**Kick-off: spherical patrol robot for land and shallow water**

Security teams at parks, reservoirs and industrial sites want one machine that patrols paths, grass and sand, and crosses ponds without a boat. We will build a self-propelled ball with outward-looking sensors, about 100 a year. It is a premium product: reliability comes before price, but tooling has to pay back at that volume.

**Size and mass.** It must pass a 1.15 m gate, stand no taller than 0.9 m in a van, and weigh at most 180 kg without payload. Each side carries 5 kg of customer equipment.

**Driving, with payload**
- 30 km/h on a level road.
- 4 degrees of slope steadily, and 10 degrees for a few seconds.
- Parks unpowered on 8 degrees.
- Turns round within a path 3 m wide.
- Emergency stop from 30 km/h within 45 m on the level, with a stop button that a bystander can reach.
- Five hours of patrol at 10 km/h on firm ground. Our chargers and spares are for 48 V.

**Water.** The drive, battery and computer need IP67 protection. The robot wades through 300 mm of water with its cameras working. In deeper calm water it floats upright and crosses under its own power, keeping satellite position and radio contact. Speed afloat is not important.

**Senses.** Pictures must stay steady while it rolls, and cover the ground ahead to left and right. It also needs obstacle ranging, thermal imaging, lamps and two-way sound.

**Environment.** Patrol in full sun at 40 °C, over stones, mud and wet grass. Parts that wear in the water must be replaceable without opening the main enclosure.

Processes and suppliers are open.

## Design

**A ball can only push against its own weight**

I start with what drives a ball from inside. A small cart running on the inner wall is simple, but it slips, and nothing on it can reach the outside to hold a camera still. I hang a frame on two axles along the roll axis instead, with a heavy pendulum below. The axles pass through the shell's sides and carry a sensor pod at each end. The pods don't roll, so the pictures don't turn with the shell and the cables need no slip ring.

Floating sets the diameter. An 800 mm ball cut flat at the sides displaces about 235 litres. At 700 mm the same shape gives 235 × (7/8)³ = 157 litres, and a 160 kg robot would be awash at best. So it is 800 mm, and 1,030 mm over the end caps.

The pendulum sets the slope. I estimate 63 kg with its mass centre 259 mm below the axis: 63 × 9.81 × 0.259 = 160 N m, or about 156 once the parts above the axis are counted. Loaded to 170 kg, the robot needs 170 × 9.81 × 0.4 × sin 10° = 116 N m on the steep ramp, plus 10 for rolling. That fits, but it shows why every kilogram belongs low down. The battery therefore lies in the pendulum, in a cast steel tub whose floor is up to 61 mm thick. The arms are aluminium.

**One ratio for speed and for slopes**

A 48 V, 1 kW servo gives 3.18 N m and can run to 4,800 rpm in field weakening. An 8:1 planetary gearbox and a 24 to 61 tooth spur pair make 20.3:1. That gives 236 rpm at the shell, or 35 km/h, and 3.18 × 20.3 × 0.93 = 60 N m steadily. A 10:1 gearbox would stop at 28 km/h. A 5:1 would leave 38 N m, which holds only 3.2 degrees when loaded.

The motor peaks at 180 N m, more than the pendulum can react, so the controller limits torque by the frame's pitch. The brake has the same problem. Its 5 N m become 102 at the shell, which holds asin(102 / 667) = 8.8 degrees loaded. I estimate that 118 N m, let in at speed, would throw the pendulum over the top, so a stronger parking brake is no improvement. An emergency stop therefore uses the motor at 80 N m, and the brake closes at standstill.

To steer, the pendulum swings 25 degrees sideways and the ball leans with it. It then rolls round a circle of 400 / tan 25° = 860 mm radius. Holding the weight out takes at most 160 × sin 25° = 68 N m. A 400 W servo through 127.5:1 gives 142, and 285 at peak. At that peak the tooth force is 285 / 0.064 = 4.5 kN, and the root stress about 4,470 / (23 × 2.5 × 0.34) = 229 MPa, so the gears are case-hardened 16MnCr5. The gearbox's output bearings are rated at 5 kN and see 4.8, which leaves little; the maker must confirm it for teeth 40 mm out, or the driver's peak must come down. At 25 degrees the pod covers clear flat ground by 10 mm, less what the cushion gives, which is to be measured. Rubber-bushed pins stop the pendulum from 26 degrees.

A ball also rocks sideways, and moving 63 kg to damp each small sway is slow. A 420 mm steel momentum wheel on the same fore-and-aft axis does it with up to 9 N m from a belt. It hangs behind the frame, so the tub loses its rear corners and a lead block goes on the front arm.

**A shell that opens, seals and takes stones**

A bare metal shell dents on stones, and a thick rubber one is heavy. I use two spun 6061 liners, 3 mm thick, under a polyurethane foam cushion of up to about 15 mm and a 4 mm rubber tread. Spinning suits 200 liners a year, and one shape serves both sides.

The halves meet at the equator in two aluminium hoops, rolled from extruded section, welded, then milled. One slides into the other over an O-ring squeezed by about a quarter. Forty-eight M5 screws hold them through a soft, replaceable strip of 12 segments. Their holes are blind and lie on the wet side of the O-ring.

Each side is closed by a ribbed A356 sand casting on a hub with two 6012 bearings. Their 60 mm bore leaves room for a 35 mm cable passage in the axle. At 10 g an axle carries about 5.8 kN at 52 mm from its flange: 302 N m / 27,400 mm³ = 11 MPa. Strength is no issue, so I choose aluminium for its heat conduction. Two lip seals and a dust seal run on a hard-chromed stainless sleeve. The sleeve has three screws of its own, so a pod comes off, and the seals come out, with the hull still shut.

The hull makes about 105 W when cruising, and foam insulates it. The heat has to leave at the sides. A fan on each frame side plate blows inside air at the ribbed casting, and a potted fan in each pod blows outside air across its other face. I estimate 11.5 W/K in all, so 105 / 11.5 = 9 K of rise.

**Pods that are allowed to flood**

The pods are wet and drain; each device in them is sealed by itself. A milled aluminium platform takes the payload. Pod and payload, 12.5 kg at 10 g and 75 mm out, load the worst of six M6 screws with about 1.3 kN; even soft stainless ones yield only at 4.2. At 200 of each cover a year, injection tools don't pay, so covers and end caps are vacuum-formed ASA. The intricate masks, brows, recess linings and antenna brackets are sintered PA12. The satellite antennas stand 240 mm above the axle.

Motors, gearboxes, drivers, bearings, seals, battery, cameras and fans are bought. Cables pass a rubber seal in each axle. The battery's cables hang in a loop that follows the swing.

Assembly runs from the inside out: frame and drives, electronics on a tray and deck, pendulum, momentum wheel, left half, right half, strip, then each side's seal sleeve and pod. A peel shim behind each hub takes up the width of the halves, so the hoops close on their stop without strain. The battery and gears are reached only by taking off a pod and a shell half. I accept that, because the robot charges through a socket.

**Against the brief**

- Width, height, mass: met, at 1,030 mm, 800 mm and 160 kg against 1,150, 900 and 180.
- Payload, 5 kg a side: met for strength at the pod's mounting, but missed for fastening; the platform has no free threads for customer equipment yet. It must get tapped holes; their places, and room for the equipment under the covers, have to be worked out.
- 30 km/h: met, 35; at 30 the motor gives 112 N, and rolling and air take under 55.
- Slopes: 60 N m holds 5.2 degrees loaded, 4.3 after rolling resistance. On estimates that is too close to show 4 on firm ground, and servos are usually rated for air of 40 °C, not the hull's 53. Soft grass and sand, which I estimate at up to 1.6 times the rated torque, can only be crossed on short overload. Patrolling there, and 4 degrees for certain, need a main motor rated at 3.18 × 1.6 = 5.1 N m in that heat, and a driver to match; their room and cooling have to be worked out. The 10 degrees need 126 N m, which motor and pendulum give; motor heating is to be tested.
- Parking on 8 degrees: met facing up or down the slope, 8.8. Across it the pendulum has to be swung uphill first; to be tested.
- Turning in 3 m: met by geometry, about 2.7 m over the outer cap at low speed.
- Stop: 200 N on some 200 kg, with the shell's inertia, gives 1 m/s². That is 35 m, plus 4 while the torque builds: met on paper, to be tested. The frame pitches about 31 degrees meanwhile. The only button is on the rear of the left pod, so a bystander can reach it from that side and at walking pace only: partly met. The right pod needs a second button, whose lead has to find room in the axle's seal. The controller must also slow the robot to walking pace near people; how far off it detects them is to be tested.
- Five hours: 2.4 kWh at an estimated 250 W gives over nine; to be tested. The system is 48 V, as asked; whether the chargers end at 13 × 4.2 = 54.6 V has to be confirmed by the buyer.
- IP67: to be tested.
- Wading at 300 mm: met upright; the camera hoods start at 355 mm. Beyond about 8 degrees of lean or 22 of braking pitch they dip, so the controller must limit both in water.
- Floating: upright is met, because the mass centre lies 99 mm below the ball's, and the flat sides lower the metacentre by only about 45. I estimate 489 mm of draught unloaded, which leaves the satellite antennas about 150 mm clear, or some 125 with the payload. The radio aerials hang 48 mm lower, still clear of calm water up to about 10 degrees of lean when loaded. The cameras are then under water, so it steers by position alone. Thrust from the smooth tread is to be tested.
- Senses: all are fitted; the cameras look 32 degrees to each side of ahead, and their overlap is to be tested. The pods pitch with the frame, by asin(57 / 156) = 21 degrees on the steady slope and asin(126 / 156) = 54 on the steep one, and lean up to 25 in turns, so steady pictures are met only straight ahead at even speed on level ground. The cameras need wider lenses, so that the computer can level the pictures by the frame's pitch and lean; the angle has to be worked out, and sharpness suffers.
- 40 °C in sun: I estimate 53 °C inside when cruising; to be tested. Continuous full power would settle near 62, above the cells' 60, so the controller slows the robot from 55.
- Seals and strip replaceable from outside: met. Renewing the bonded tread has to be worked out.
- Stones, mud and wet grass: to be tested. Tooling and price: not costed.

One limit comes with the layout. With the mass centre 99 mm low, the ball climbs a step of only about 12 mm from rest. Higher edges need a run-up; how high the sites' stones are is a question for the buyer.

The model below still lacks the second stop button, the payload's threads, the stronger motor with its driver, and the wider lenses. I won't release it before these, the slowing near people and the limits in water are in.

design.py (build123d, millimetres) builds the pieces and their assembly, and ends with product, the parts list, where each made piece names the folder of its shop programs. Part 1 of 4:

FILE: design.py
"""A spherical amphibious patrol robot.

A rigid shell with a rubber tread rolls on two hollow axles of an inner frame. A pendulum under the frame drives and steers it,
a momentum wheel steadies it, and a sensor pod is fixed to each axle's end.
Sizes count from the sphere's centre; a piece that is round about an axis has z along that axis.
"""
from dataclasses import dataclass
from functools import cache, partial
from math import acos, asin, cos, degrees, hypot, pi, radians, sin, sqrt, tan

from build123d import *


# ---- Shell
SPHERE_R = 400
RUBBER, LINER_T = 4, 3  # the tread is bonded over a foam cushion on two spun liners, which carry the robot; the hull holds no pressure
LINER_ARC, LINER_CENTRE = 560, (-178, -36)  # it leaves the cushion 14 thick as far as 15 degrees of lean, and 11 at 25
LINER_RIM_R, LINER_BORE_R, LINER_CORNER, CUSHION_END = 377, 286, 6, 225
STRIP_W, STRIP_T, STRIP_RECESS = 26, 10, 13  # crowned like the tread and flush with it, so that the ball rolls back upright
STRIP_CROWN, STRIP_WALL, STRIP_BAR = 4, 2.5, 17  # cored from below, so that it gives as the cushion does
BUSH_D, BUSH_HEAD, BUSH_HEAD_T, BUSH_L = 8.5, 12.8, 1, 5  # the strip's screws clamp the hoops through these, metal to metal
STRIPS, STRIP_GAP, STRIP_SCREWS = 12, 0.2, (-11, -4, 4, 11)  # gap and screws in degrees
SHELL_CLOCK = 14  # a strip seam and a ring screw stand so far above the front
HOOP_IN_R, HOOP_T, HOOP_SHOULDER, HOOP_END, HOOP_BOND = 373, 3, 20, 38, 1  # a liner butts on each hoop's shoulder, and is bonded on its tail
HOOP_STOP, HOOP_RIB, HOOP_BACK_R, SPIGOT_IN_R, SPIGOT_END, SPIGOT_LEAD = 9, 10, 383.5, 379.5, 16.5, 1  # the socket's lip meets a stop on the equator hoop
SOCKET_R, SOCKET_RAMP, HOOP_PLAY = 385.5, 4, 0.15  # the sealing bore, and where the ramp up to it begins; the lip before it clears the O-ring
HOOP_RING_BORE, HOOP_CORD, HOOP_GLAND_Z, HOOP_GLAND_R = 750, 4, (-13.8, -8.6), 382.5  # the O-ring is greased, stretched 2% so that it stays in its groove, and squeezed 24%; drawn as fitted
RING_Z, RING_TOP = 251, 289
RING_R, RING_TOP_R, RING_BORE_R, RING_LAND = 315, 291, 287, 1.5
RING_SCREWS, RING_SCREW_R, RING_SCREW_SEAT = 8, 295, 259
RING_WALL, RING_LIP, RING_LIP_Z, RING_ROOF = 3, 2, 275, 283  # it is a channel, open toward the flange, and its screws bear on its foot
RIM_Z, RIM_R, RIM_BEVEL, RIM_BOSS = 240, 306, 7, (13, 5)  # the flange's rim is bedded in sealant, and its screws end in blind bosses
CUP_R, CUP_WALL = 285, 4.5  # side flange
WEB_Z, WEB_T, RIBS, RIB_W = 279, 4, 16, 7
COLLAR_R, COLLAR_H, RIB_H, RIB_RUN = (76, 85), 24, 3, 245  # inside, the ribs fall from a collar round the hub, and run into the wall
PAD_R, PAD_TOP = 76, 286
VENT_D, VENT_R, VENT_ANGLE, VENT_BOSS = 20, 106, 180 / RIBS, 34  # the vent is reached with the pod off
ORING_R, ORING_W, ORING_DEEP = 66.5, 4, 2.3  # groove in the hub's face for an O-ring 130 x 3
CAST_DRAFT, CAST_FILLET = 2, 3

# ---- Roll axis
HUB_Z, HUB_FACE, HUB_END = 224, 277, 291
HUB_D, HUB_FLANGE_D, HUB_FLANGE_T, HUB_SPIGOT_D, HUB_SHOULDER_D, HUB_SHOULDER_T, HUB_PCD = 130, 148, 8, 96, 80, 2, 112
HUB_BEARING, ARM_BEARING, WHEEL_BEARING = (60, 95, 18), (30, 62, 16), (25, 52, 15)  # ISO 15: 6012, 6206, 6205
HUB_SEAL, DUST_SEAL_W = (70, 85, 8), 5  # DIN 3760; two seals face the water behind a dust seal, and all three go in from outside
SEAL_LEAD = 20  # degrees, on every end that a lip or an O-ring passes
BEARING_Z, RETAINER_BORE, HUB_CAP_T = 230, 86, 8
SLEEVE_Z = BEARING_Z + 2 * HUB_BEARING[2]
SLEEVE_END, SLEEVE_FLANGE_T, SLEEVE_NOSE, CHROME = 297, 5, 66, 0.05  # the sleeve is a cup over the axle's end, hard-chromed for the seals
SLEEVE_GLAND_D, SLEEVE_GLAND_Z = 64.7, (277, 281)  # for an O-ring 60 x 3
SHIM_T = 1.5  # peeled to between 0.5 and 2.5 behind each hub, so that the gears line up and the hoops close on their stop unstrained
AXLE_Z, AXLE_FLANGE_D, AXLE_FLANGE_T, AXLE_PCD = 168, 104, 16, 84
AXLE_END = SLEEVE_END - SLEEVE_FLANGE_T - SHIM_T  # it ends short, so that the sleeve clamps the bearings' inner rings on the thinnest shim too
AXLE_SHOULDER_D, AXLE_BORE, AXLE_RELIEF_D, AXLE_RELIEF_Z, AXLE_END_PCD = 70, 35, 46, 250, 47.5
PLAY, HUB_PLAY = 0.04, 0.16  # comes off a spigot
TIGHT, SLIDING = 0.02, 0.02  # come off a bearing's housing (N7), and off the journals of axle and momentum wheel (g6), whose rings stand still under the load
ARM_SEAT, WHEEL_SEAT = (bearing[1] - TIGHT for bearing in (ARM_BEARING, WHEEL_BEARING))
HUB_SEAT = HUB_BEARING[1] - 0.05  # P7, bored to its tight half: the outer rings turn under the load, and the aluminium still grips them at 60 C; it takes 0.026 of their 0.038 to 0.061 play
LEAD, MESH_LEAD = 0.5, 2.5  # lead-in chamfers: the usual one, and on the ends of teeth that slide into mesh
EDGE_BREAK = 0.4  # on cut edges that a hand meets

# ---- Gears
MODULE, PRESSURE_ANGLE, BACKLASH = 2.5, 20, 0.15
PINION_TEETH, MAIN_TEETH, SWING_TEETH, GEAR_W = 24, 61, 51, 24
PINION_W, PINION_HUB_D, PINION_HUB_L = 25, 32, 19
GEAR_RELIEF_D, GEAR_WEB = 133, 10  # the main gear is dished inside its rim
MAIN_CENTRES = MODULE * (PINION_TEETH + MAIN_TEETH) / 2
SWING_CENTRES = MODULE * (PINION_TEETH + SWING_TEETH) / 2
MAIN_GEARBOX, SWING_GEARBOX = 8, 60  # ratios
GEARBOX_D, GEARBOX_PILOT, GEARBOX_PCD, GEARBOX_SHAFT, GEARBOX_COLLAR = 80, 60, 70, 20, 10  # 80 mm planetary flange
KEY_W, KEY_L, KEYWAY_TO = 6, 32, 12.8  # DIN 6885 for a 20 mm shaft
SERVO_80, SERVO_60 = (80, 70, 90, 19, 35), (60, 50, 70, 14, 30)  # frame, pilot, screw circle, shaft, shaft length
MAIN_GEARBOX_L, SWING_GEARBOX_L, MAIN_MOTOR_L, SWING_MOTOR_L, WHEEL_MOTOR_L = 76, 86, 148, 116, 100

# ---- Frame
FRAME_H, SIDE_Z, SIDE_T, END_Z, END_T = 120, 160, 20, 170, 16
FRAME_X, FRAME_Y, FRAME_TOP = SIDE_Z + SIDE_T, END_Z + END_T, FRAME_H / 2
POCKET, POCKET_R, POCKET_FLOOR, CORNER_SCREW_Y = 84, 12, 8, 48
SHEET_T, TRAY_Y, DECK_Y = 3, (-168, 168), (36, 168)
TRAY_SCREWS_Y, DECK_SCREWS_Y = (-130, -40, 50, 130), (50, 130)
GROMMET_AT, GROMMET_D, GROMMET_WAYS = (10, -10), 26, (((-5, 0), 7), ((5, 0), 7), ((0, -7.5), 7))

# ---- Swing axis and pendulum
SWING, BUFFER_ANGLE, BUFFER_D, BUFFER_DROP, STOP_PIN = 25, 26, 36, 40, (20, 35)  # the shrouds would meet the ground at 29.5 degrees of lean
TRUNNION_FLANGE_D, TRUNNION_FLANGE_T, TRUNNION_PILOT, TRUNNION_SHOULDER, TRUNNION_PCD = 72, 8, 40, 38, 56
ARM_Z, ARM_T, ARM_W, ARM_L, ARM_SHOULDER, ARM_BORE, ARM_PCD = 190, 16, 112, 276, 4, 56, 88
ARM_POCKET = (76, 82, -115, 12)  # width, length, middle, depth
ARM_SCREW_X, ARM_SCREW_DROPS, ARM_DOWEL_DROP, ARM_CAP_D, ARM_CAP_T = 38, (230, 262), 246, 110, 7
JOURNAL_Z, JOURNAL_END = ARM_Z + ARM_SHOULDER, ARM_Z + ARM_SHOULDER + ARM_BEARING[2]
WEIGHT_R, WEIGHT_REACH, REACH_ANGLE = 358, 263, 27  # it stays within this sphere, and this far to each side at this angle, where a buffer is already pressed in
WEIGHT_TOP, WEIGHT_LEDGE, BATTERY_SEAT, WEIGHT_FLOOR, WEIGHT_BOTTOM = 212, 275, 289, 292, 353  # depths under the axis
WEIGHT_X, WEIGHT_Y, WELL_X, WELL_Y, LEDGE_X, WEIGHT_STOCK = 141, 188, 86, 173, 127, 3
BATTERY = (160, 330, 135)  # 130 cells of size 21700, lying in two stacks
FOAM, FOAM_Y, FOAM_T, FOAM_PRESSED = (110, 60), 110, 6, 4  # a pad on each of two milled seats
BALLAST, BALLAST_X, BALLAST_Y, BALLAST_PITCH = (34, 166, 58), 104, 85, 80
TRIM_DROPS = (202, 167)  # a block on the front arm balances the momentum wheel, and one on the right ledge the main drive; the upper seat is for trimming other loads
WEIGHT_KERB, WEIGHT_POST_W, WEIGHT_CORNER_X, WEIGHT_GAP_R = 269, 28, 70, 6  # the walls end at a kerb, but for the arms' pads and the lid's posts; the rear corners are left off against the wheel's weight
LID_T, LID_L, LID_WALL_X, LID_SCREW_X, LID_SCREW_Y = 2, 260, 84, 135, (-100, 0, 100)
BATTERY_SCREWS = [(x, y) for x in (60, -60) for y in (110, -110)]
BATTERY_DROP = BATTERY_SEAT - FOAM_PRESSED
LID_TOP = BATTERY_DROP - BATTERY[2]
BUFFER_X = ((ARM_W + BUFFER_D) / 2 + BUFFER_DROP * sin(radians(BUFFER_ANGLE))) / cos(radians(BUFFER_ANGLE))

# ---- Momentum wheel
WHEEL_R, WHEEL_RIM_R, WHEEL_Z, WHEEL_W = 210, 188, 244, 30
WHEEL_HUB_D, WHEEL_HUB_Z, WHEEL_BORE, WHEEL_PCD = 86, 238, 46, 68
SPOKES, SPOKE_W, SPOKE_T, WINDOW_CORNER, WHEEL_STOCK = 6, 20, 12, 8, 3
CLAMP_HOLE_R, TRIM_SCREW = 165, (10, 20)  # balanced to G6.3 at 1200 rpm, 2 g at the rim, by changing trim screws for others from 10 to 30 long
WHEEL_BEARING_Z = 240
WHEEL_BEARING_END = WHEEL_BEARING_Z + 2 * WHEEL_BEARING[2]
BELT_PITCH, BELT_W, BELT_T, BELT_Z, BELT_CENTRES = 5, 15, 1.7, 221, 116.5  # HTD 450-5M
BIG_TEETH, SMALL_TEETH, PULLEY_Z = 60, 24, 219
GROOVE_D, GROOVE_DEEP, GROOVE_FLARE, GROOVE_TIP_R = 3.2, 2.15, 6, 0.5  # ISO 13050, H5M: root, depth, flank angle, tip radius
BIG_R, SMALL_R = (n * BELT_PITCH / 2 / pi - 0.57 for n in (BIG_TEETH, SMALL_TEETH))
BRACKET_W, BRACKET_TOP, BRACKET_Z, BRACKET_T, BRACKET_FOOT, BRACKET_SCREW_X, BRACKET_SLOT = 104, 162, 200, 8, 10, 42, 4
WASHER_T = 4

# ---- Pods
PLATFORM_Z, PLATFORM_TOP, PLATFORM_R = 294, 306, 286
PLATFORM_HUB_R, PLATFORM_RIM_R, PLATFORM_RING, PLATFORM_SPOKE = 50, 276, (118, 155), 16
PLATFORM_STAY, PLATFORM_TAB = 10, 16  # outside the ring it carries only the shroud, the recesses and the fan
SHROUD_Z, SHROUD_KNEE, SHROUD_TOP = 291, 300, 370
SHROUD_R, SHROUD_KNEE_R, SHROUD_TOP_R, SHROUD_OPEN_R = 291, 290, 196, 187
SHROUD_T, SHROUD_EDGE = 3, 6
SHROUD_SCREWS, SHROUD_SCREW_Z = 8, 306
BOSS_W, BOSS_Y, BOSS_STEP, BOSS_BLEND, BOSS_DRAFT = 210, 214, 1, 3, 4
CONE = (SHROUD_KNEE_R - SHROUD_TOP_R) / (SHROUD_TOP - SHROUD_KNEE)
RECESS_FLOOR, RECESS_FLOOR_W, RECESS_FLARE, RECESS_Z, RECESS_R, RECESS_WALL, RECESS_EDGE = 207, 102, 29, 309, 277, 2.5, 1
RECESS_SHELF, RECESS_SHELF_T, RECESS_SCREW, SENSOR_SCREW = (160, 124), 6, (171, 51), (194, 25)
WINDOW_Z = 332
LEFT_WINDOW, ROUND_WINDOW, SQUARE_WINDOW = (26, 36, 6), (21, 30), (30, 37, -21)
RANGING_LENS = (19, 30, 2.5)  # a barrel lens in the left window: width, height and bulge
STOP_D, POWER_D, CHARGE_D, SERVICE_PITCH, SERVICE_WALL = 22, 19, 24, 48, 5  # panels at the rear
POD_CENTRE, POD_R, POD_WALL, POD_Z, POD_TOP = 318, 204, 6, 371, 451
POD_RING_R, POD_EDGE, POD_WINDOW, POD_WINDOW_RIM, POD_WINDOW_R = 132, 10, 78, 150, 14
PILLAR_R, PILLAR_ANGLES, PILLAR_D, PILLAR_THREAD, PILLAR_GRIP = 142, (-70, -25, 25, 70), 20, 16, 6.5
POD_SCREW_R, POD_SCREW_ANGLES = 141, (-112, -57, -12, 12, 57, 112)
CAP_TOP, CAP_WALL, CAP_R, CAP_Z, CAP_SCREWS, CAP_SCREW_R = 515, 3, 158, 463, 8, 140
CAP_RING_R, CAP_RING_STEP, CAP_BEAD = 159, 458, 5.7  # a rubber bead lies in the groove under the cap's rim

# ---- Cooling. A fan on each side plate blows the hull's air at the inside of its flange; a fan in each pod blows fresh air over the outside.
FAN, FAN_BORE, FAN_PITCH, FAN_HUB_D, HULL_FAN_T, POD_FAN_T = 80, 76, 71.5, 34, 15, 25  # the standard 80 mm fan frame
POD_FAN_Y, FAN_PAD, GUARD_WIRE, GUARD_RINGS = 186, 86, 1.6, (9, 16, 23, 30, 37)  # the pod's fan stands above the waterline, behind a finger guard
BAFFLE_T, BAFFLE_R, BAFFLE_BORE, BAFFLE_DRAIN = 0.5, 284, 80, (12, 20, -269)  # it shuts the platform's windows, so that the air leaves by the gap under the shroud; a drain's diameter and place

# ---- Sensor head, with x outward, y to the rear and z up from its middle
HEAD_RISE, HEAD_AXIS_Y, HEAD_ARC, HEAD_X, HEAD_BACK = 5, 28, (345, 40), (352, 440), -18
BROW_R, MASK_R, FACE_R, BROW_WALL = 128, 133, 138, 3
MASK_H, MASK_BACK, FACE_H, FACE_MID = 278, -36, 238, 395
MASK_HEEL, MASK_CHAMFER = 433, 2  # its rear edges are blunt: square to the face from this x, and chamfered above and below
BROW_LEGS, LEG_D, BROW_Z, BROW_END, SHELF_Z = ((-25, 128), (-62, 117)), 12, 112, 424, 90
MASK_SCREW_X, MASK_SCREW_Z, MASK_SCOOP_D = (368, 413), 129, 13
CAMERA_YAW, CAMERA_AT = 32, (395, -154, 0)
BEZEL_D, BEZEL_H, HOOD_D, HOOD_H, HOOD_FLOOR_D, HOOD_STEPS, HOOD_DEEP = 133, 12, 100, 24, 66, 6, 15
LENS_D, HOOD_PCD, HOOD_SEAT_T = 48, 82, 4
GRILLE_LAND = 1.2  # a chamfer where the opening's upper outer corner would leave a feather edge
GRILLE_SILL = 14  # the bezel is hollow behind, but for this much under the grille
GRILLE_X, GRILLE_Z, GRILLE_CORNER, GRILLE_BAR, GRILLE_BARS = (358, 430), (58, 109), 12, 2.5, (73, 82.5, 92, 101.5)
SONAR_D, SONAR_Z, SONAR_DIP, SONARS = 30, -93, 24, ((383, 20), (420, 38))  # x and yaw of each; the outer seat takes a light sensor on the right and a microphone on the left
SONAR_RIM, MESH_PITCH, MESH_HOLE = 26, 3, 2
LAMP, LAMP_AT, BROW_X, BROW_TOP = (34, 11, 16), (375, -52, 150), 408, 163
LAMP_WAY_D, LAMP_WAY_DROP = 5, 2.5  # the lamp's lead leaves below its middle, and passes under the brow's skin
SPEAKER, SPEAKER_AT, SPEAKER_FOOT = (62, 16, 42), (388, -44, 81), (14, 14)

# ---- Antenna bracket, with x outward, y to the rear and z up
MAST_Z, MAST_TOP, MAST_W, MAST_SHOULDER, MAST_NOSE, MAST_NOSE_W = 200, 240, 90, 433, 456, 50
ANTENNA_X, ANTENNA_D, ANTENNA_H, ANTENNA_PCD = 393, 76, 37, 62
AERIAL_AT, AERIAL_D, AERIAL_H = (412, -22), 38, 8
POST_X, POST_Y, POST_SCREWS, POST_CABLE = (386, 441), (2, 40), ((395, 29), (424, 22)), (400, 12)
POST_BLEND, POST_BLEND_Y = (12, 16, 22), 19  # the post flares into the nose: reach, height and radius, back to this y
POST_WASHER = (6.4, 18, 1.6)  # ISO 7093; its screw is tightened to 2 kN only, for it bears on plastic

# ---- Electrics: middle, sizes and screw pitch of each unit on the tray, on the deck and under it
UNITS = {
    "Main driver": ((-132, 97), (34, 134, 100), (0, 110)),
    "Servo driver": ((-97, 97), (28, 134, 78), (0, 110)),
    "Computer": ((24, 94), (116, 112, 50), (90, 0)),
    "Network switch": ((122, 105), (30, 90, 80), (0, 70)),
    "Contactor": ((-40, -28), (46, 46, 56), (30, 0)),
    "Safety relay": ((-103, -40), (70, 24, 40), (54, 0)),
    "Brake resistor": ((0, -122), (280, 80, 15), (260, 0)),
    "Inertial unit": ((118, 143), (46, 40, 22), (34, 0)),
    "Radio receiver": ((0, 62), (44, 26, 13), (32, 0)),
    "Mobile modem": ((28, 115), (84, 74, 25), (64, 0)),
}
JUNCTION, JUNCTION_Y, JUNCTION_PITCH = (68, 60, 32), 100, 44  # in each pod, behind the axle
DRIVER_PITCH = 33
POWER_BOARD, CONTROL_BOARD = ((-100, 102), (120, 124)), ((98, 79), (104, 78))
POWER_PLUGS = {"return": (41, -52), "battery": (24.5, -52), "contactor": (8, -52), "bus": (-8.5, -52), "wheel": (-28, -41), "swing": (-45.5, -41), "controller": (51, -22),
               "left pod": (51, -9), "right pod": (51, 3), "computer": (51, 16), "switch": (51, 30), "modem": (51, 42), "relay": (-28, 55), "coil": (-13, 55)}
POWER_FUSES = {"wheel": (-19.5, -50), "swing": (-37, -50)}
CONTROL_PLUGS = {"power": (-46, 8), "receiver": (-46, -14), "bus": (-32, -33), "network": (20, -28), "inertial": (30, 33)}
BOARD_T, BOARD_INSET, BOARD_CORNER, SPACER_L = 1.6, 5, 3, 10

PITCH = {3: 0.5, 4: 0.7, 5: 0.8, 6: 1, 8: 1.25, 10: 1.5, VENT_D: 1.5}  # ISO 261; the vent's is fine
CLEAR = {3: 3.4, 4: 4.5, 5: 5.5, 6: 6.6, 8: 9, 10: 11}  # ISO 273
CAP_HEAD = {3: 5.5, 4: 7, 5: 8.5, 6: 10, 8: 13, 10: 16}  # ISO 4762
BUTTON_HEAD = {3: 5.7, 4: 7.6, 5: 9.5, 6: 10.5, 8: 14}  # ISO 7380
SUNK_HEAD = 2.24  # ISO 10642, times the thread
INSERT_L = {3: 4, 4: 6, 6: 8}
DRILL_POINT, HSS_POINT = 140, 118
UP, DOWN = (0, 0, 1), (0, 0, -1)


# ---- Places, sketches and holes
def facing(point, way):
    """The place at a point whose z points that way."""
    return Plane(origin=point, z_dir=way).location


def polar(r, angle):
    return r * cos(radians(angle)), r * sin(radians(angle))


def spots(points, z, way=UP):
    return [facing((x, y, z), way) for x, y in points]


def circle_of(count, diameter, z, way=UP, start=0):
    return spots([polar(diameter / 2, start + 360 * k / count) for k in range(count)], z, way)


def leg(hypotenuse, side):
    return sqrt(hypotenuse**2 - side**2)


def outline(*points, plane=Plane.XZ):
    """A closed sketch through points; a point with a third number is reached by an arc of that radius."""
    with BuildSketch(plane) as sketch:
        with BuildLine():
            for start, end in zip(points, [*points[1:], points[0]]):
                RadiusArc(start[:2], end[:2], end[2]) if len(end) == 3 else Line(start[:2], end)
        make_face()
    return sketch.sketch


def tube(bore, outside, z0, z1):
    return outline((bore / 2, z0), (outside / 2, z0), (outside / 2, z1), (bore / 2, z1))


def eased(*points):
    """A turned section through (r, z); a third number chamfers that corner."""
    corners = []
    for before, here, after in zip([points[-1], *points], points, [*points[1:], points[0]]):
        if len(here) == 2:
            corners.append(here)
            continue
        for other in (before, after):
            run = hypot(other[0] - here[0], other[1] - here[1])
            corners.append(tuple(here[i] + (other[i] - here[i]) * here[2] / run for i in (0, 1)))
    return corners


def block(x, y, z, mode=Mode.ADD):
    """A box between the limits given for each axis."""
    with Locations(tuple((a + b) / 2 for a, b in (x, y, z))):
        Box(*(abs(b - a) for a, b in (x, y, z)), mode=mode)


def post(places, d, z0, z1, mode=Mode.ADD):
    """A cylinder at each place, from z0 to z1 along its z."""
    with Locations(*(place * Pos(0, 0, (z0 + z1) / 2) for place in places)):
        Cylinder(d / 2, abs(z1 - z0), mode=mode)


def lead_in(place, d):
    """Chamfers the mouth of a bore; the place's z points out of it."""
    with Locations(place):
        Cone(d / 2 - LEAD, d / 2 + LEAD, 2 * LEAD, align=(Align.CENTER, Align.CENTER, Align.MAX), mode=Mode.SUBTRACT)


@dataclass
class Holes:
    """Like holes, each drilled against the z of its place."""

    at: list
    d: float
    depth: float
    kind: str = "plain"  # or tapped, reamed, cored
    blind: bool = False
    counterbore: tuple = None  # diameter, depth
    countersink: float = 0  # diameter
    above: float = 0  # how far a sloping face rises over the mouth
    angle: float = DRILL_POINT

    @property
    def drill(self):
        return {"tapped": round((self.d - PITCH.get(self.d, 0)) * 10 + 0.01) / 10, "reamed": self.d - 0.15}.get(self.kind, self.d)

    @property
    def drilled(self):
        """How deep the drill's full diameter goes."""
        return self.depth + self.blind * {"tapped": 2.5 * PITCH.get(self.d, 0), "reamed": 1}.get(self.kind, 0)

    @property
    def point(self):
        return self.drill / 2 / tan(radians(self.angle / 2))

    def section(self):
        r, top = self.d / 2, self.above
        mouth = [(r, top)]
        if self.counterbore:
            mouth = [(self.counterbore[0] / 2, top), (self.counterbore[0] / 2, -self.counterbore[1]), (r, -self.counterbore[1])]
        if self.countersink:
            mouth = [(self.countersink / 2 + top, top), (r, r - self.countersink / 2)]
        end = [(r, -self.depth), (0, -self.depth)]
        if self.blind and self.kind != "cored":
            core = [(self.drill / 2, -self.depth), (self.drill / 2, -self.drilled)] if self.drill < self.d else []
            end = [(r, -self.depth), *core, (0, -self.drilled - self.point)]
        return outline((0, top), *mouth, *end)


def drill(*groups):
    for holes in groups:
        with BuildPart() as cutter:
            revolve(holes.section(), Axis.Z)
        with Locations(*holes.at):
            add(cutter.part, mode=Mode.SUBTRACT)


def clearance(at, thread, depth, **more):
    return Holes(at, CLEAR[thread], depth, **more)


def tapped(at, thread, depth, blind=True, **more):
    return Holes(at, thread, depth, "tapped", blind, **more)


def reamed(at, d, depth, blind=False):
    return Holes(at, d, depth, "reamed", blind)


def for_inserts(at, thread, above=0):
    return Holes(at, thread + 1, INSERT_L[thread] + 3, "cored", True, above=above)


def involute_gear(teeth, z):
    """Standard involute teeth, one of them centred on +x."""
    pitch_r, angle = MODULE * teeth / 2, radians(PRESSURE_ANGLE)
    base_r, tip_r, root_r = pitch_r * cos(angle), pitch_r + MODULE, pitch_r - 1.25 * MODULE

    def half_tooth(r):
        roll = acos(min(base_r / r, 1))
        return degrees((pi * MODULE / 2 - BACKLASH) / (2 * pitch_r) + tan(angle) - angle - tan(roll) + roll)

    foot_r = max(base_r, root_r)
    radii = (foot_r, (2 * foot_r + tip_r) / 3, (foot_r + 2 * tip_r) / 3, tip_r)
    edges, step = [], 360 / teeth
    for k in range(teeth):
        rise, fall = ([Vector(*polar(r, k * step + way * half_tooth(r)), z) for r in radii] for way in (-1, 1))
        root = [Vector(*polar(root_r, a), z) for a in (k * step - half_tooth(foot_r), k * step + half_tooth(foot_r), (k + 0.5) * step, (k + 1) * step - half_tooth(foot_r))]
        edges += [Edge.make_spline(rise), Edge.make_three_point_arc(rise[-1], Vector(*polar(tip_r, k * step), z), fall[-1]), Edge.make_spline(fall[::-1]), Edge.make_three_point_arc(*root[1:])]
        if foot_r > root_r:
            edges += [Edge.make_line(root[0], rise[0]), Edge.make_line(fall[0], root[1])]
    return Face(Wire(edges))


def gear_tip_r(teeth):
    return MODULE * (teeth + 2) / 2


# ---- The rolling shell
STRIP_SEAT, RING_SEAT, TREAD_SEAT, TREAD_EDGE = SPHERE_R - STRIP_T, RING_Z + LINER_T, SPHERE_R - RUBBER, STRIP_W / 2
BUSH_TOP, LIP_R, SEAL_SLOPE = STRIP_SEAT + BUSH_L, STRIP_SEAT - HOOP_T, tan(radians(SEAL_LEAD))
STRIP_PLACES = [Rot(0, 0, 360 * (k + 0.5) / STRIPS) for k in range(STRIPS)]


def radial(r, angles):
    return [facing((*polar(r, a), 0), (*polar(1, a), 0)) for a in angles]


def strip_screws(r):
    return [place * at for place in STRIP_PLACES for at in radial(r, STRIP_SCREWS)]


def on_liner(grow, z):
    """The point of a liner's arc at z, so far beyond its inner face."""
    return LINER_CENTRE[0] + leg(LINER_ARC + grow, z - LINER_CENTRE[1]), z


def liner_knee(grow):
    """Where the arc meets the straight rim."""
    return LINER_RIM_R + grow, LINER_CENTRE[1] + leg(LINER_ARC + grow, LINER_RIM_R + grow - LINER_CENTRE[0])


@cache
def liner_form(grow, rim_z):
    """The solid that reaches so far beyond a liner's inner face: a straight rim, an arc, a flat lip."""
    lip_z = RING_Z + grow
    with BuildPart() as form:
        with BuildSketch(Plane.XZ) as section:
            add(outline((0, rim_z), (LINER_RIM_R + grow, rim_z), liner_knee(grow), (*on_liner(grow, lip_z), -LINER_ARC - grow), (0, lip_z), plane=Plane.XY))
            fillet(section.vertices().filter_by(lambda v: v.X > 0 and v.Y > RING_Z - 1), LINER_CORNER + grow)
        revolve(axis=Axis.Z)
    return form.part


LINER_HOLES = [clearance(circle_of(RING_SCREWS, 2 * RING_SCREW_R, RING_SEAT), 6, LINER_T)]


@cache
def make_liner():
    with BuildPart() as liner:
        add(liner_form(LINER_T, HOOP_SHOULDER))
        add(liner_form(0, HOOP_SHOULDER - 1), mode=Mode.SUBTRACT)
        post([Pos()], 2 * LINER_BORE_R, RING_Z, RING_SEAT, Mode.SUBTRACT)
        drill(*LINER_HOLES)
    return liner.part


HOOP_SLOPE = [(STRIP_SEAT, TREAD_EDGE), (STRIP_SEAT - (HOOP_SHOULDER - TREAD_EDGE) / 2, HOOP_SHOULDER)]
CUSHION_TIP = [on_liner(LINER_T, CUSHION_END), (leg(TREAD_SEAT, CUSHION_END), CUSHION_END)]
CUSHION_INSIDE = [*HOOP_SLOPE, (LINER_RIM_R + LINER_T, HOOP_SHOULDER), liner_knee(LINER_T), (*CUSHION_TIP[0], -LINER_ARC - LINER_T)]
TREAD_INSIDE = [(leg(TREAD_SEAT, TREAD_EDGE), TREAD_EDGE), (*CUSHION_TIP[1], -TREAD_SEAT), CUSHION_TIP[0], (*on_liner(LINER_T, RING_SEAT), -LINER_ARC - LINER_T)]


@cache
def make_cushion():
    with BuildPart() as cushion:
        revolve(outline(*CUSHION_INSIDE, CUSHION_TIP[1], (*TREAD_INSIDE[0], TREAD_SEAT)), Axis.Z)
    return cushion.part


@cache
def make_shell_half():
    with BuildPart() as half:
        revolve(outline(*TREAD_INSIDE, (leg(SPHERE_R, RING_SEAT), RING_SEAT), (leg(SPHERE_R, TREAD_EDGE), TREAD_EDGE, SPHERE_R)), Axis.Z)
    return half.part


# The left half ends in the equator hoop, whose spigot carries the O-ring; the right half ends in the socket hoop, whose lip the strip's screws pass
TAIL_R, WEB_FACE, RIB_R, SPIGOT_R = LINER_RIM_R - HOOP_BOND, HOOP_SHOULDER - HOOP_T, LIP_R - HOOP_PLAY, SOCKET_R - HOOP_PLAY
RIB_END, RAMP_END, HOOP_RING_D = LEAD - SOCKET_RAMP, SOCKET_RAMP + (LIP_R - SOCKET_R) / SEAL_SLOPE, HOOP_GLAND_R + SOCKET_R - HOOP_CORD
HOOP_TAIL = [*HOOP_SLOPE, (TAIL_R, HOOP_SHOULDER), (TAIL_R, HOOP_END, 1), (HOOP_IN_R, HOOP_END), (HOOP_IN_R, WEB_FACE)]
HOOP_INSIDE = [(HOOP_BACK_R, WEB_FACE), (HOOP_BACK_R, HOOP_RIB / 2), (HOOP_IN_R, HOOP_RIB / 2), (HOOP_IN_R, -HOOP_RIB / 2), (SPIGOT_IN_R, -HOOP_RIB / 2), (SPIGOT_IN_R, -SPIGOT_END)]
HOOP_GLAND = [(SPIGOT_R, HOOP_GLAND_Z[0]), (HOOP_GLAND_R, HOOP_GLAND_Z[0]), (HOOP_GLAND_R, HOOP_GLAND_Z[1]), (SPIGOT_R, HOOP_GLAND_Z[1])]
HOOP_SECTION = eased(*HOOP_TAIL, *HOOP_INSIDE, (SPIGOT_R, -SPIGOT_END, SPIGOT_LEAD), *HOOP_GLAND, (SPIGOT_R, RIB_END), (RIB_R, RIB_END), (RIB_R, HOOP_STOP), (STRIP_SEAT, HOOP_STOP))
SOCKET_SECTION = eased(*HOOP_TAIL, (SOCKET_R, WEB_FACE), (SOCKET_R, RAMP_END), (LIP_R, SOCKET_RAMP, 0.4), (LIP_R, -HOOP_STOP, LEAD), (STRIP_SEAT, -HOOP_STOP))
HOOP_HOLES = [tapped(strip_screws(RIB_R), 5, 9.2)]
SOCKET_HOLES = [clearance(strip_screws(STRIP_SEAT), 5, HOOP_T + 0.5)]


@cache
def make_equator_hoop():
    with BuildPart() as hoop:
        revolve(outline(*HOOP_SECTION), Axis.Z)
        drill(*HOOP_HOLES)
    return hoop.part


@cache
def make_socket_hoop():
    with BuildPart() as hoop:
        revolve(outline(*SOCKET_SECTION), Axis.Z)
        drill(*SOCKET_HOLES)
    return hoop.part


STRIP_SPAN = 360 / STRIPS - STRIP_GAP
STRIP_HOLES = [Holes(radial(SPHERE_R, STRIP_SCREWS), STRIP_RECESS, SPHERE_R - BUSH_TOP + BUSH_HEAD_T, blind=True, angle=HSS_POINT),
               Holes(radial(SPHERE_R, STRIP_SCREWS), BUSH_D - 0.2, STRIP_T + 0.5)]


@cache
def strip_cores():
    """The hollows under a segment's crown, between the bars that its screws pass."""
    bars = [polar(BUSH_TOP, a)[1] for a in STRIP_SCREWS]
    end = polar(STRIP_SEAT, STRIP_SPAN / 2)[1] - STRIP_WALL + STRIP_BAR / 2
    foot = polar(STRIP_SEAT, STRIP_SPAN / 2)[0]
    with BuildPart() as cores:
        with BuildSketch(Plane.YZ.offset(foot)):
            for a, b in zip([-end, *bars], [*bars, end]):
                with Locations(((a + b) / 2, 0)):
                    RectangleRounded(b - a - STRIP_BAR, STRIP_W - 2 * STRIP_WALL, 3)
        extrude(amount=SPHERE_R - foot, taper=1)
        post([Pos()], 2 * (SPHERE_R - STRIP_CROWN), -STRIP_W, STRIP_W, Mode.INTERSECT)
    return cores.part


@cache
def strip_blank():
    edge, crown = STRIP_W / 2, STRIP_W / 2 - 0.7
    crown_r = leg(SPHERE_R, crown)
    with BuildPart() as strip:
        start = Plane.XZ.rotated((0, 0, -STRIP_SPAN / 2))
        revolve(outline((STRIP_SEAT, -edge), (crown_r - 0.6, 0.1 - edge), (crown_r, -crown), (crown_r, crown, -SPHERE_R), (crown_r - 0.6, edge - 0.1), (STRIP_SEAT, edge), plane=start), Axis.Z, STRIP_SPAN)
        add(strip_cores(), mode=Mode.SUBTRACT)
    return strip.part


@cache
def make_strip_segment():
    with BuildPart() as strip:
        add(strip_blank())
        drill(*STRIP_HOLES)
    return strip.part


BUSH_NECK = [(d / 2, BUSH_L - BUSH_HEAD_T - (STRIP_RECESS - d) / 2 / tan(radians(HSS_POINT / 2))) for d in (BUSH_D, BUSH_HEAD)]  # it lies in the cone that the recess's drill leaves
BUSH_SECTION = eased((CLEAR[5] / 2, 0), (BUSH_D / 2, 0, 0.3), *BUSH_NECK, (BUSH_HEAD / 2, BUSH_L), (CLEAR[5] / 2, BUSH_L))
BUSH_HOLES = [clearance([Pos(0, 0, BUSH_L)], 5, BUSH_L, countersink=5 * SUNK_HEAD)]


@cache
def make_strip_bush():
    return turned(BUSH_SECTION, *BUSH_HOLES)


RING_RISE = (RING_TOP - RING_Z - RING_LAND) / (RING_R - RING_TOP_R)
RING_INSIDE = [(RING_TOP_R + (RING_TOP - z - RING_WALL * hypot(1, RING_RISE)) / RING_RISE, z, 0.8) for z in (RING_ROOF, RING_SCREW_SEAT)]
RING_HOLLOW = [(RING_BORE_R, RING_LIP_Z, EDGE_BREAK), (RING_BORE_R + RING_LIP, RING_LIP_Z, EDGE_BREAK), (RING_BORE_R + RING_LIP, RING_ROOF, EDGE_BREAK), *RING_INSIDE, (RING_BORE_R, RING_SCREW_SEAT, EDGE_BREAK)]
RING_SECTION = eased((RING_TOP_R, RING_TOP, EDGE_BREAK), (RING_BORE_R, RING_TOP, EDGE_BREAK), *RING_HOLLOW, (RING_BORE_R, RING_SEAT, EDGE_BREAK), (round(leg(SPHERE_R, RING_SEAT), 1) + 0.1, RING_SEAT),
                     (round(leg(SPHERE_R, RING_Z), 1) + 0.1, RING_Z), (RING_R, RING_Z, EDGE_BREAK), (RING_R, RING_Z + RING_LAND))
RING_PEAK = RING_TOP + RING_RISE * (RING_TOP_R - RING_BORE_R)  # where the cone would meet the bore
RING_HOLES = [clearance(circle_of(RING_SCREWS, 2 * RING_SCREW_R, RING_TOP), 6, RING_TOP - RING_SEAT, counterbore=(11, RING_TOP - RING_SCREW_SEAT), above=RING_PEAK - RING_TOP)]


@cache
def make_clamp_ring():
    crest, foot = RING_SECTION[:4], RING_SECTION[4:]
    with BuildPart() as ring:
        revolve(outline((RING_BORE_R, RING_PEAK), *foot, plane=Plane.XZ.rotated((0, 0, 180 / RING_SCREWS))), Axis.Z)
        drill(*RING_HOLES)
        cone = ring.faces().filter_by(GeomType.CONE).sort_by(SortBy.AREA)[-1]
        chamfer(cone.edges().filter_by(GeomType.BSPLINE), EDGE_BREAK)
        revolve(outline(*crest, (0, crest[-1][1]), (0, RING_PEAK), (RING_R, RING_PEAK), (RING_R, crest[0][1])), Axis.Z, mode=Mode.SUBTRACT)
    return ring.part


VENT_AT = polar(VENT_R, VENT_ANGLE)
FLANGE_HOLES = [
    tapped(circle_of(RING_SCREWS, 2 * RING_SCREW_R, RING_Z), 6, 9.5),
    clearance(circle_of(8, HUB_PCD, PAD_TOP), 8, PAD_TOP - HUB_FACE),
    tapped(spots([VENT_AT], PAD_TOP), VENT_D, PAD_TOP - WEB_Z, blind=False),
]


def flange_bays(wall_r):
    """What lies between the ribs, seen along the axle."""
    with BuildSketch(Plane.XY.offset(WEB_Z)) as bays:
        Circle(wall_r - 2 * CAST_FILLET)
        Circle(COLLAR_R[1], mode=Mode.SUBTRACT)
        for k in range(RIBS // 2):
            Rectangle(2 * CUP_R, RIB_W, rotation=360 * k / RIBS, mode=Mode.SUBTRACT)
        fillet(bays.vertices(), 2 * CAST_FILLET)
    return bays.sketch

@cache
def flange_casting(stock=0):
    """A dished and ribbed A356 casting, aged to T6, with stock on the faces that are milled."""
    lean, web_top, collar_z, rib_z = tan(radians(CAST_DRAFT)), WEB_Z + WEB_T, WEB_Z - COLLAR_H, WEB_Z - RIB_H
    bore_r, wall_r, seat_z = 0 if stock else HUB_SPIGOT_D / 2, CUP_R - (web_top - RING_Z) * lean, HUB_FACE - stock
    recess, outer = (COLLAR_R[0] - 1.4 * stock, seat_z), [(PAD_R - 7, PAD_TOP + stock)] * bool(stock)
    seat = [(RIM_R - 0.1 - 0.05 * stock, RING_Z - RIM_BEVEL + 0.1 + 1.5 * stock), (RIM_R - RIM_BEVEL + 0.45 * stock, RING_Z + stock), (CUP_R - stock * lean, RING_Z + stock)]
    with BuildPart() as bays:
        extrude(flange_bays(wall_r - CUP_WALL), -COLLAR_H - 1, taper=-CAST_DRAFT)
        fillet(bays.edges().group_by(Axis.Z)[-1], CAST_FILLET - 0.5)
    with BuildPart() as casting:
        with BuildSketch(Plane.XZ) as section:
            Polygon((bore_r, seat_z), recess, (COLLAR_R[0] - stock, collar_z), (COLLAR_R[1] + 2 * CAST_FILLET, collar_z),
                    (RIB_RUN, rib_z), (wall_r - CUP_WALL, rib_z), (CUP_R - CUP_WALL, RIM_Z + 5), (CUP_R, RIM_Z), (RIM_R, RIM_Z), *seat, (wall_r, web_top),
                    (PAD_R, web_top), (PAD_R - 6, PAD_TOP), *outer, (bore_r, PAD_TOP + stock), align=None)
            fillet(section.vertices().filter_by_position(Axis.X, wall_r - CUP_WALL - 0.1, wall_r - CUP_WALL + 0.1), 4)
            fillet(section.vertices().filter_by_position(Axis.X, wall_r - 0.1, wall_r + 0.1), 8)
            if stock:
                fillet(section.vertices().filter_by(lambda v: any(hypot(v.X - r, v.Y - z) < 0.01 for r, z in (recess, seat[-1]))), CAST_FILLET)
        revolve(axis=Axis.Z)
        add(bays.part, mode=Mode.SUBTRACT)
        with Locations((*VENT_AT, web_top)):
            Cone(VENT_BOSS / 2, VENT_BOSS / 2 - 0.4 * (PAD_TOP + stock - web_top), PAD_TOP + stock - web_top, align=(Align.CENTER, Align.CENTER, Align.MIN))
        with Locations(*circle_of(RING_SCREWS, 2 * RING_SCREW_R, RIM_Z, DOWN)):
            Cone(RIM_BOSS[0] / 2 + 0.3, RIM_BOSS[0] / 2, RIM_BOSS[1], align=(Align.CENTER, Align.CENTER, Align.MIN))
        feet = casting.edges().filter_by(GeomType.CIRCLE).filter_by(lambda edge: edge.radius < VENT_BOSS)
        fillet([edge for z in (RIM_Z, web_top) for edge in feet.filter_by_position(Axis.Z, z - 0.1, z + 0.1)], 2)
    return casting.part


@cache
def make_side_flange():
    with BuildPart() as flange:
        add(flange_casting())
        lead_in(facing((0, 0, HUB_FACE), DOWN), HUB_SPIGOT_D)
        drill(*FLANGE_HOLES)
    return flange.part


@cache
def make_rim_sealant():
    """The bead that fills the wedge between the flange's bevel and the liner's corner, between the ring screws and the inside."""
    foot = RING_Z - RIM_BEVEL + 1
    with BuildPart() as bead:
        revolve(outline((RIM_R - RIM_BEVEL, RING_Z), (RIM_R - 1, foot), (RING_R, foot), (RING_R, RING_Z)), Axis.Z)
        add(liner_form(0, HOOP_SHOULDER - 1), mode=Mode.INTERSECT)
    return bead.part


# ---- Pod covers: z outward, y up
CONE_NORMAL = (1 / hypot(1, CONE), CONE / hypot(1, CONE))
SHROUD_SCREW_R = SHROUD_KNEE_R - CONE * (SHROUD_SCREW_Z - SHROUD_KNEE)
SHROUD_SCREW_PLACES = [facing((*polar(SHROUD_SCREW_R, a), SHROUD_SCREW_Z), (*polar(CONE_NORMAL[0], a), CONE_NORMAL[1])) for a in range(0, 360, 360 // SHROUD_SCREWS)]
SHROUD_HOLES = [clearance(SHROUD_SCREW_PLACES, 3, SHROUD_T + 1, countersink=3 * SUNK_HEAD, above=0.5)]


def cone_r(z, inset=0):
    return SHROUD_KNEE_R - CONE * (z - SHROUD_KNEE) - inset / CONE_NORMAL[0]


@cache
def shroud_form(inset=0, skirt=0):
    """The solid that lies so far under the shroud's outer face: the cone, and the boss on top of it."""
    top, foot, edge = SHROUD_TOP - inset, SHROUD_Z - skirt, SHROUD_EDGE - inset
    lip = (SHROUD_R - SHROUD_KNEE_R) / (SHROUD_KNEE - SHROUD_Z)
    lip_r = SHROUD_KNEE_R - inset * hypot(1, lip)
    knee = (cone_r(SHROUD_KNEE, inset) - lip_r) / (CONE - lip)
    with BuildPart() as boss:
        with BuildSketch(Plane.XY.offset(top - BOSS_STEP)):
            with Locations((0, BOSS_Y / 2)):
                RectangleRounded(BOSS_W - 2 * inset, BOSS_Y - 2 * inset, edge + 1)
        with BuildSketch(Plane.XY.offset(top - BOSS_STEP - 60)):
            grow = 60 * tan(radians(BOSS_DRAFT))
            with Locations((0, BOSS_Y / 2)):
                RectangleRounded(BOSS_W + 2 * (grow - inset), BOSS_Y + 2 * (grow - inset), edge + 1 + grow)
        loft(ruled=True)
        fillet(boss.edges().group_by(Axis.Z)[-1], edge)
    with BuildPart() as form:
        with BuildSketch(Plane.XZ) as section:
            Polygon((0, foot), (lip_r + lip * (SHROUD_KNEE - foot), foot), (lip_r - lip * knee, SHROUD_KNEE + knee), (cone_r(top, inset), top), (0, top), align=None)
            fillet(section.vertices().filter_by(lambda v: v.X > 0 and v.Y > foot), edge)
        revolve(axis=Axis.Z)
        add(boss.part)
        if inset >= 0:
            cone = form.faces().filter_by(GeomType.CONE).sort_by(SortBy.AREA)[-1]
            fillet(cone.edges().filter_by(GeomType.BSPLINE), BOSS_BLEND + inset)
    return form.part


def recess_outline(grow, z, way=1):
    """The flared trapezoid of a recess, seen along the axle; way: toward +x or -x."""
    flare = tan(radians(RECESS_FLARE))
    floor, half = RECESS_FLOOR - grow, RECESS_FLOOR_W / 2 + grow * (hypot(1, flare) - flare)
    with BuildSketch(Plane.XY.offset(z)) as sketch:
        Polygon(*[(way * x, way * y) for x, y in ((floor, -half), (floor + 100, -half - 100 * flare), (floor + 100, half + 100 * flare), (floor, half))], align=None)
        fillet(sketch.vertices().filter_by(lambda v: abs(v.X) < floor + 1), 3.5 + grow)
    return sketch.sketch


def recess_cutout(way, gap=0.5):
    """What a recess's lining takes of the shroud; its corners suit the router's cutter."""
    with BuildSketch() as sketch:
        add(recess_outline(RECESS_WALL + gap, 0, way))
        Circle(RECESS_R + gap, mode=Mode.INTERSECT)
        fillet(sketch.vertices().filter_by(lambda v: hypot(v.X, v.Y) > RECESS_R - 1), 6 + gap)
    return sketch.sketch


@cache
def make_shroud():
    with BuildPart() as shroud:
        add(shroud_form())
        add(shroud_form(SHROUD_T, 1), mode=Mode.SUBTRACT)
        post([Pos()], 2 * SHROUD_OPEN_R, SHROUD_Z, SHROUD_TOP + 1, Mode.SUBTRACT)
        for way in (1, -1):
            extrude(recess_cutout(way), SHROUD_TOP, dir=UP, mode=Mode.SUBTRACT)
        drill(*SHROUD_HOLES)
    return shroud.part


RECESS_PANEL = Plane(origin=(RECESS_FLOOR, 0, WINDOW_Z), x_dir=(0, 1, 0), z_dir=(1, 0, 0))
RECESS_INSERTS = spots([(RECESS_SCREW[0], s * RECESS_SCREW[1]) for s in (1, -1)], PLATFORM_TOP, DOWN)
SENSOR_SCREWS = [(SENSOR_SCREW[0], s * SENSOR_SCREW[1]) for s in (1, -1)]


def recess_pocket(windows, sensor=False):
    """The dark lining of a recess, on +x; windows: a sketch with x across the floor and y outward."""
    with BuildPart() as pocket:
        revolve(outline((0, PLATFORM_TOP), (RECESS_R, PLATFORM_TOP), (RECESS_R, RECESS_Z + 0.6), (SHROUD_TOP_R, SHROUD_TOP), (0, SHROUD_TOP)), Axis.Z)
        extrude(recess_cutout(1, 0), SHROUD_TOP, dir=UP, mode=Mode.INTERSECT)
        block((RECESS_SHELF[0], RECESS_FLOOR), (-RECESS_SHELF[1] / 2, RECESS_SHELF[1] / 2), (PLATFORM_TOP, PLATFORM_TOP + RECESS_SHELF_T))
        post(RECESS_INSERTS, LEG_D, 0, -12)
        extrude(recess_outline(0, RECESS_Z), SHROUD_TOP, dir=UP, mode=Mode.SUBTRACT)
        mouth = pocket.faces().filter_by(GeomType.CONE)[0]
        fillet(mouth.edges().filter_by(lambda edge: abs(edge.center().X - RECESS_FLOOR) < 0.01), RECESS_EDGE)
        if not sensor:
            block((RECESS_FLOOR - SERVICE_WALL, RECESS_FLOOR), (2 - RECESS_FLOOR_W / 2, RECESS_FLOOR_W / 2 - 2), (PLATFORM_TOP, WINDOW_Z + 20))
        extrude(RECESS_PANEL.location * windows, -RECESS_WALL if sensor else -SERVICE_WALL, dir=(1, 0, 0), mode=Mode.SUBTRACT)
        drill(for_inserts(RECESS_INSERTS, 4))
        if sensor:
            drill(clearance(spots(SENSOR_SCREWS, PLATFORM_TOP, DOWN), 3, RECESS_SHELF_T))
    return pocket.part


def ranging_window(gap=0):
    with BuildSketch() as sketch:
        RectangleRounded(LEFT_WINDOW[1] - gap, LEFT_WINDOW[0] - gap, LEFT_WINDOW[2])
    return sketch.sketch


def imaging_windows(gap=0):
    with BuildSketch() as sketch:
        with Locations((-ROUND_WINDOW[1], 0)):
            Circle((ROUND_WINDOW[0] - gap) / 2)
        with Locations((-SQUARE_WINDOW[2], 0)):
            Rectangle(SQUARE_WINDOW[1] - gap, SQUARE_WINDOW[0] - gap)
    return sketch.sketch


def panel_holes(*holes):
    with BuildSketch() as sketch:
        for x, d in holes:
            with Locations((x, 0)):
                Circle(d / 2 + 0.15)
    return sketch.sketch


@cache
def make_ranging_pocket():
    return recess_pocket(ranging_window(), sensor=True)


@cache
def make_imaging_pocket():
    return recess_pocket(imaging_windows(), sensor=True)


@cache
def make_stop_pocket():
    return recess_pocket(panel_holes((0, STOP_D)))


@cache
def make_charge_pocket():
    return recess_pocket(panel_holes((SERVICE_PITCH / 2, POWER_D), (-SERVICE_PITCH / 2, CHARGE_D)))


PILLARS, POD_SCREWS = [polar(PILLAR_R, a) for a in PILLAR_ANGLES], [polar(POD_SCREW_R, a) for a in POD_SCREW_ANGLES]
NOTCH_W, NOTCH_Z = PILLAR_D + 2, POD_TOP - POD_WALL - 4


def on_pod(x, y, radius=POD_R):
    """The place on the pod's shell over a point of the antenna bracket's plan, from the sphere's centre."""
    way = Vector(x - POD_CENTRE, y, sqrt(POD_R**2 - (x - POD_CENTRE) ** 2 - y**2)) / POD_R
    return facing(Vector(POD_CENTRE, 0, 0) + way * radius, way)


def above_and_below(points):
    """The same places in the shell's own axes. Those below serve the other pod, and drain this one."""
    planes = [Plane(on_pod(*p)) for p in points]
    return [facing((p.origin.Y, s * p.origin.Z, p.origin.X), (p.z_dir.Y, s * p.z_dir.Z, p.z_dir.X)) for p in planes for s in (1, -1)]


POD_HOLES = [clearance(spots(POD_SCREWS, POD_TOP), 4, POD_WALL + 1),
             clearance(above_and_below(POST_SCREWS), 6, POD_WALL + 1), Holes(above_and_below([POST_CABLE]), 10, POD_WALL + 1)]


@cache
def pod_form(inset=0, skirt=0):
    """The solid that lies so far under the outer face of the pod's shell, a zone of a sphere."""
    radius, foot, top = POD_R - inset, POD_Z - skirt, POD_TOP - inset
    with BuildPart() as form:
        with BuildSketch(Plane.XZ) as section:
            add(outline((0, foot), (leg(radius, foot - POD_CENTRE), foot), (leg(radius, top - POD_CENTRE), top, -radius), (0, top), plane=Plane.XY))
            fillet(section.vertices().filter_by(lambda v: v.X > 0 and v.Y > foot), POD_EDGE - inset)
        revolve(axis=Axis.Z)
    return form.part


def pod_window():
    """The front window, seen along the axle; it runs out beyond the shell."""
    with BuildSketch() as sketch:
        Circle(POD_R + 60)
        Circle(POD_WINDOW_RIM, mode=Mode.SUBTRACT)
        with Locations((-POD_WINDOW, 0)):
            Rectangle(2 * POD_R, 4 * POD_R, align=(Align.MIN, Align.CENTER), mode=Mode.SUBTRACT)
        fillet(sketch.vertices().filter_by(lambda v: hypot(v.X, v.Y) < POD_R and v.X > -POD_WINDOW - 1), POD_WINDOW_R)
    return sketch.sketch


def pillar_notches():
    with BuildSketch() as sketch:
        for angle in PILLAR_ANGLES:
            with Locations(polar(PILLAR_R - NOTCH_W / 2, angle)):
                SlotCenterToCenter(NOTCH_W, NOTCH_W, rotation=angle)
    return sketch.sketch


@cache
def make_pod_shell():
    """x points to the rear."""
    with BuildPart() as shell:
        add(pod_form())
        add(pod_form(POD_WALL, 1), mode=Mode.SUBTRACT)
        post([Pos()], 2 * POD_RING_R, POD_Z, POD_TOP + 1, Mode.SUBTRACT)
        extrude(pod_window(), POD_TOP + 1, dir=UP, mode=Mode.SUBTRACT)
        extrude(Pos(0, 0, NOTCH_Z) * pillar_notches(), POD_TOP - NOTCH_Z, dir=UP, mode=Mode.SUBTRACT)
        drill(*POD_HOLES)
    return shell.part


DOME_R = (CAP_R**2 + (CAP_TOP - CAP_Z) ** 2) / (2 * (CAP_TOP - CAP_Z))
DOME_CENTRE, DOME_INNER_R = CAP_TOP - DOME_R, DOME_R - CAP_WALL
CAP_SCREW_PLACES = [facing((*polar(CAP_SCREW_R, a), DOME_CENTRE + leg(DOME_R, CAP_SCREW_R)), (*polar(CAP_SCREW_R, a), leg(DOME_R, CAP_SCREW_R))) for a in range(0, 360, 360 // CAP_SCREWS)]
CAP_HOLES = [clearance(CAP_SCREW_PLACES, 3, CAP_WALL + 1, countersink=3 * SUNK_HEAD)]
CAP_GROOVE_R, CAP_SEAT_TOP = leg(DOME_INNER_R, CAP_Z - DOME_CENTRE), DOME_CENTRE + leg(DOME_INNER_R, POD_RING_R)
PILLAR_SEAT = POD_TOP + PILLAR_GRIP
PILLAR_HOLES = clearance(spots(PILLARS, CAP_SEAT_TOP), 8, CAP_SEAT_TOP - POD_TOP, counterbore=(14, CAP_SEAT_TOP - PILLAR_SEAT))
CAP_RING_HOLES = [tapped(spots(POD_SCREWS, POD_TOP, DOWN), 4, 10),
                  tapped([at * Pos(0, 0, -CAP_WALL) for at in CAP_SCREW_PLACES], 3, 15, blind=False, above=0.3)]
CAP_RING_CREST = (POD_RING_R + EDGE_BREAK, DOME_CENTRE + leg(DOME_INNER_R, POD_RING_R + EDGE_BREAK))  # where the bore's chamfer meets the dome's seat


@cache
def make_cap_ring():
    sides = eased((POD_RING_R, CAP_RING_CREST[1] - EDGE_BREAK), (POD_RING_R, POD_TOP, EDGE_BREAK), (CAP_RING_R, POD_TOP, EDGE_BREAK), (CAP_RING_R, CAP_RING_STEP, EDGE_BREAK),
                  (CAP_GROOVE_R, CAP_RING_STEP), (CAP_GROOVE_R, CAP_Z))
    with BuildPart() as ring:
        revolve(outline(*sides, (*CAP_RING_CREST, -DOME_INNER_R)), Axis.Z)
        drill(PILLAR_HOLES, *CAP_RING_HOLES)
    return ring.part


@cache
def dome_form(inset=0, skirt=0):
    radius, foot = DOME_R - inset, CAP_Z - skirt
    with BuildPart() as form:
        revolve(outline((0, foot), (leg(radius, foot - DOME_CENTRE), foot), (0, CAP_TOP - inset, -radius)), Axis.Z)
    return form.part


@cache
def make_end_cap():
    with BuildPart() as cap:
        add(dome_form())
        add(dome_form(CAP_WALL, 1), mode=Mode.SUBTRACT)
        drill(*CAP_HOLES)
    return cap.part


# ---- Sensor head
CAMERA = facing(CAMERA_AT, (*polar(1, CAMERA_YAW - 90), 0))
HEAD_AXIS = Axis((0, HEAD_AXIS_Y, 0), (1, 0, 0))
HOOD_SCREWS = circle_of(4, HOOD_PCD, -HOOD_H, DOWN, 45)


def head_section(radius, x0=HEAD_X[0], x1=HEAD_X[1]):
    edge = [(x, HEAD_AXIS_Y - HEAD_ARC[1] - leg(radius, x - HEAD_ARC[0])) for x in (x0, x1)]
    return outline((x0, HEAD_AXIS_Y), edge[0], (*edge[1], -radius), (x1, HEAD_AXIS_Y), plane=Plane.XY)


def on_head(radius, x, z):
    """The point of the head's face at x and z, and the way that it looks there."""
    rise = leg(radius, x - HEAD_ARC[0])
    r = HEAD_ARC[1] + rise
    return (x, HEAD_AXIS_Y - leg(r, z), z), (x - HEAD_ARC[0], -rise * leg(r, z) / r, rise * z / r)


MASK_SEATS = [facing(*on_head(BROW_R, x, s * MASK_SCREW_Z)) for s in (1, -1) for x in MASK_SCREW_X]
BROW_INSERTS = [facing((PLATFORM_TOP, y, s * z), (-1, 0, 0)) for s in (1, -1) for y, z in BROW_LEGS]
SONAR_PLACES = [facing(on_head(FACE_R, x, SONAR_Z)[0], (*polar(cos(radians(SONAR_DIP)), yaw - 90), -sin(radians(SONAR_DIP)))) * Pos(0, 0, 1.5) for x, yaw in SONARS]
LAMP_PLACES = [Plane(origin=(*LAMP_AT[:2], s * LAMP_AT[2]), x_dir=(1, 0, 0), z_dir=(0, -1, 0)).location for s in (1, -1)]
SHELF_T = 3
SPEAKER_SCREWS = [facing((SPEAKER_AT[0] + k * SPEAKER_FOOT[0], SPEAKER_AT[1] + SHELF_T, SPEAKER_AT[2] + SPEAKER_FOOT[1]), (0, 1, 0)) for k in (1, -1)]
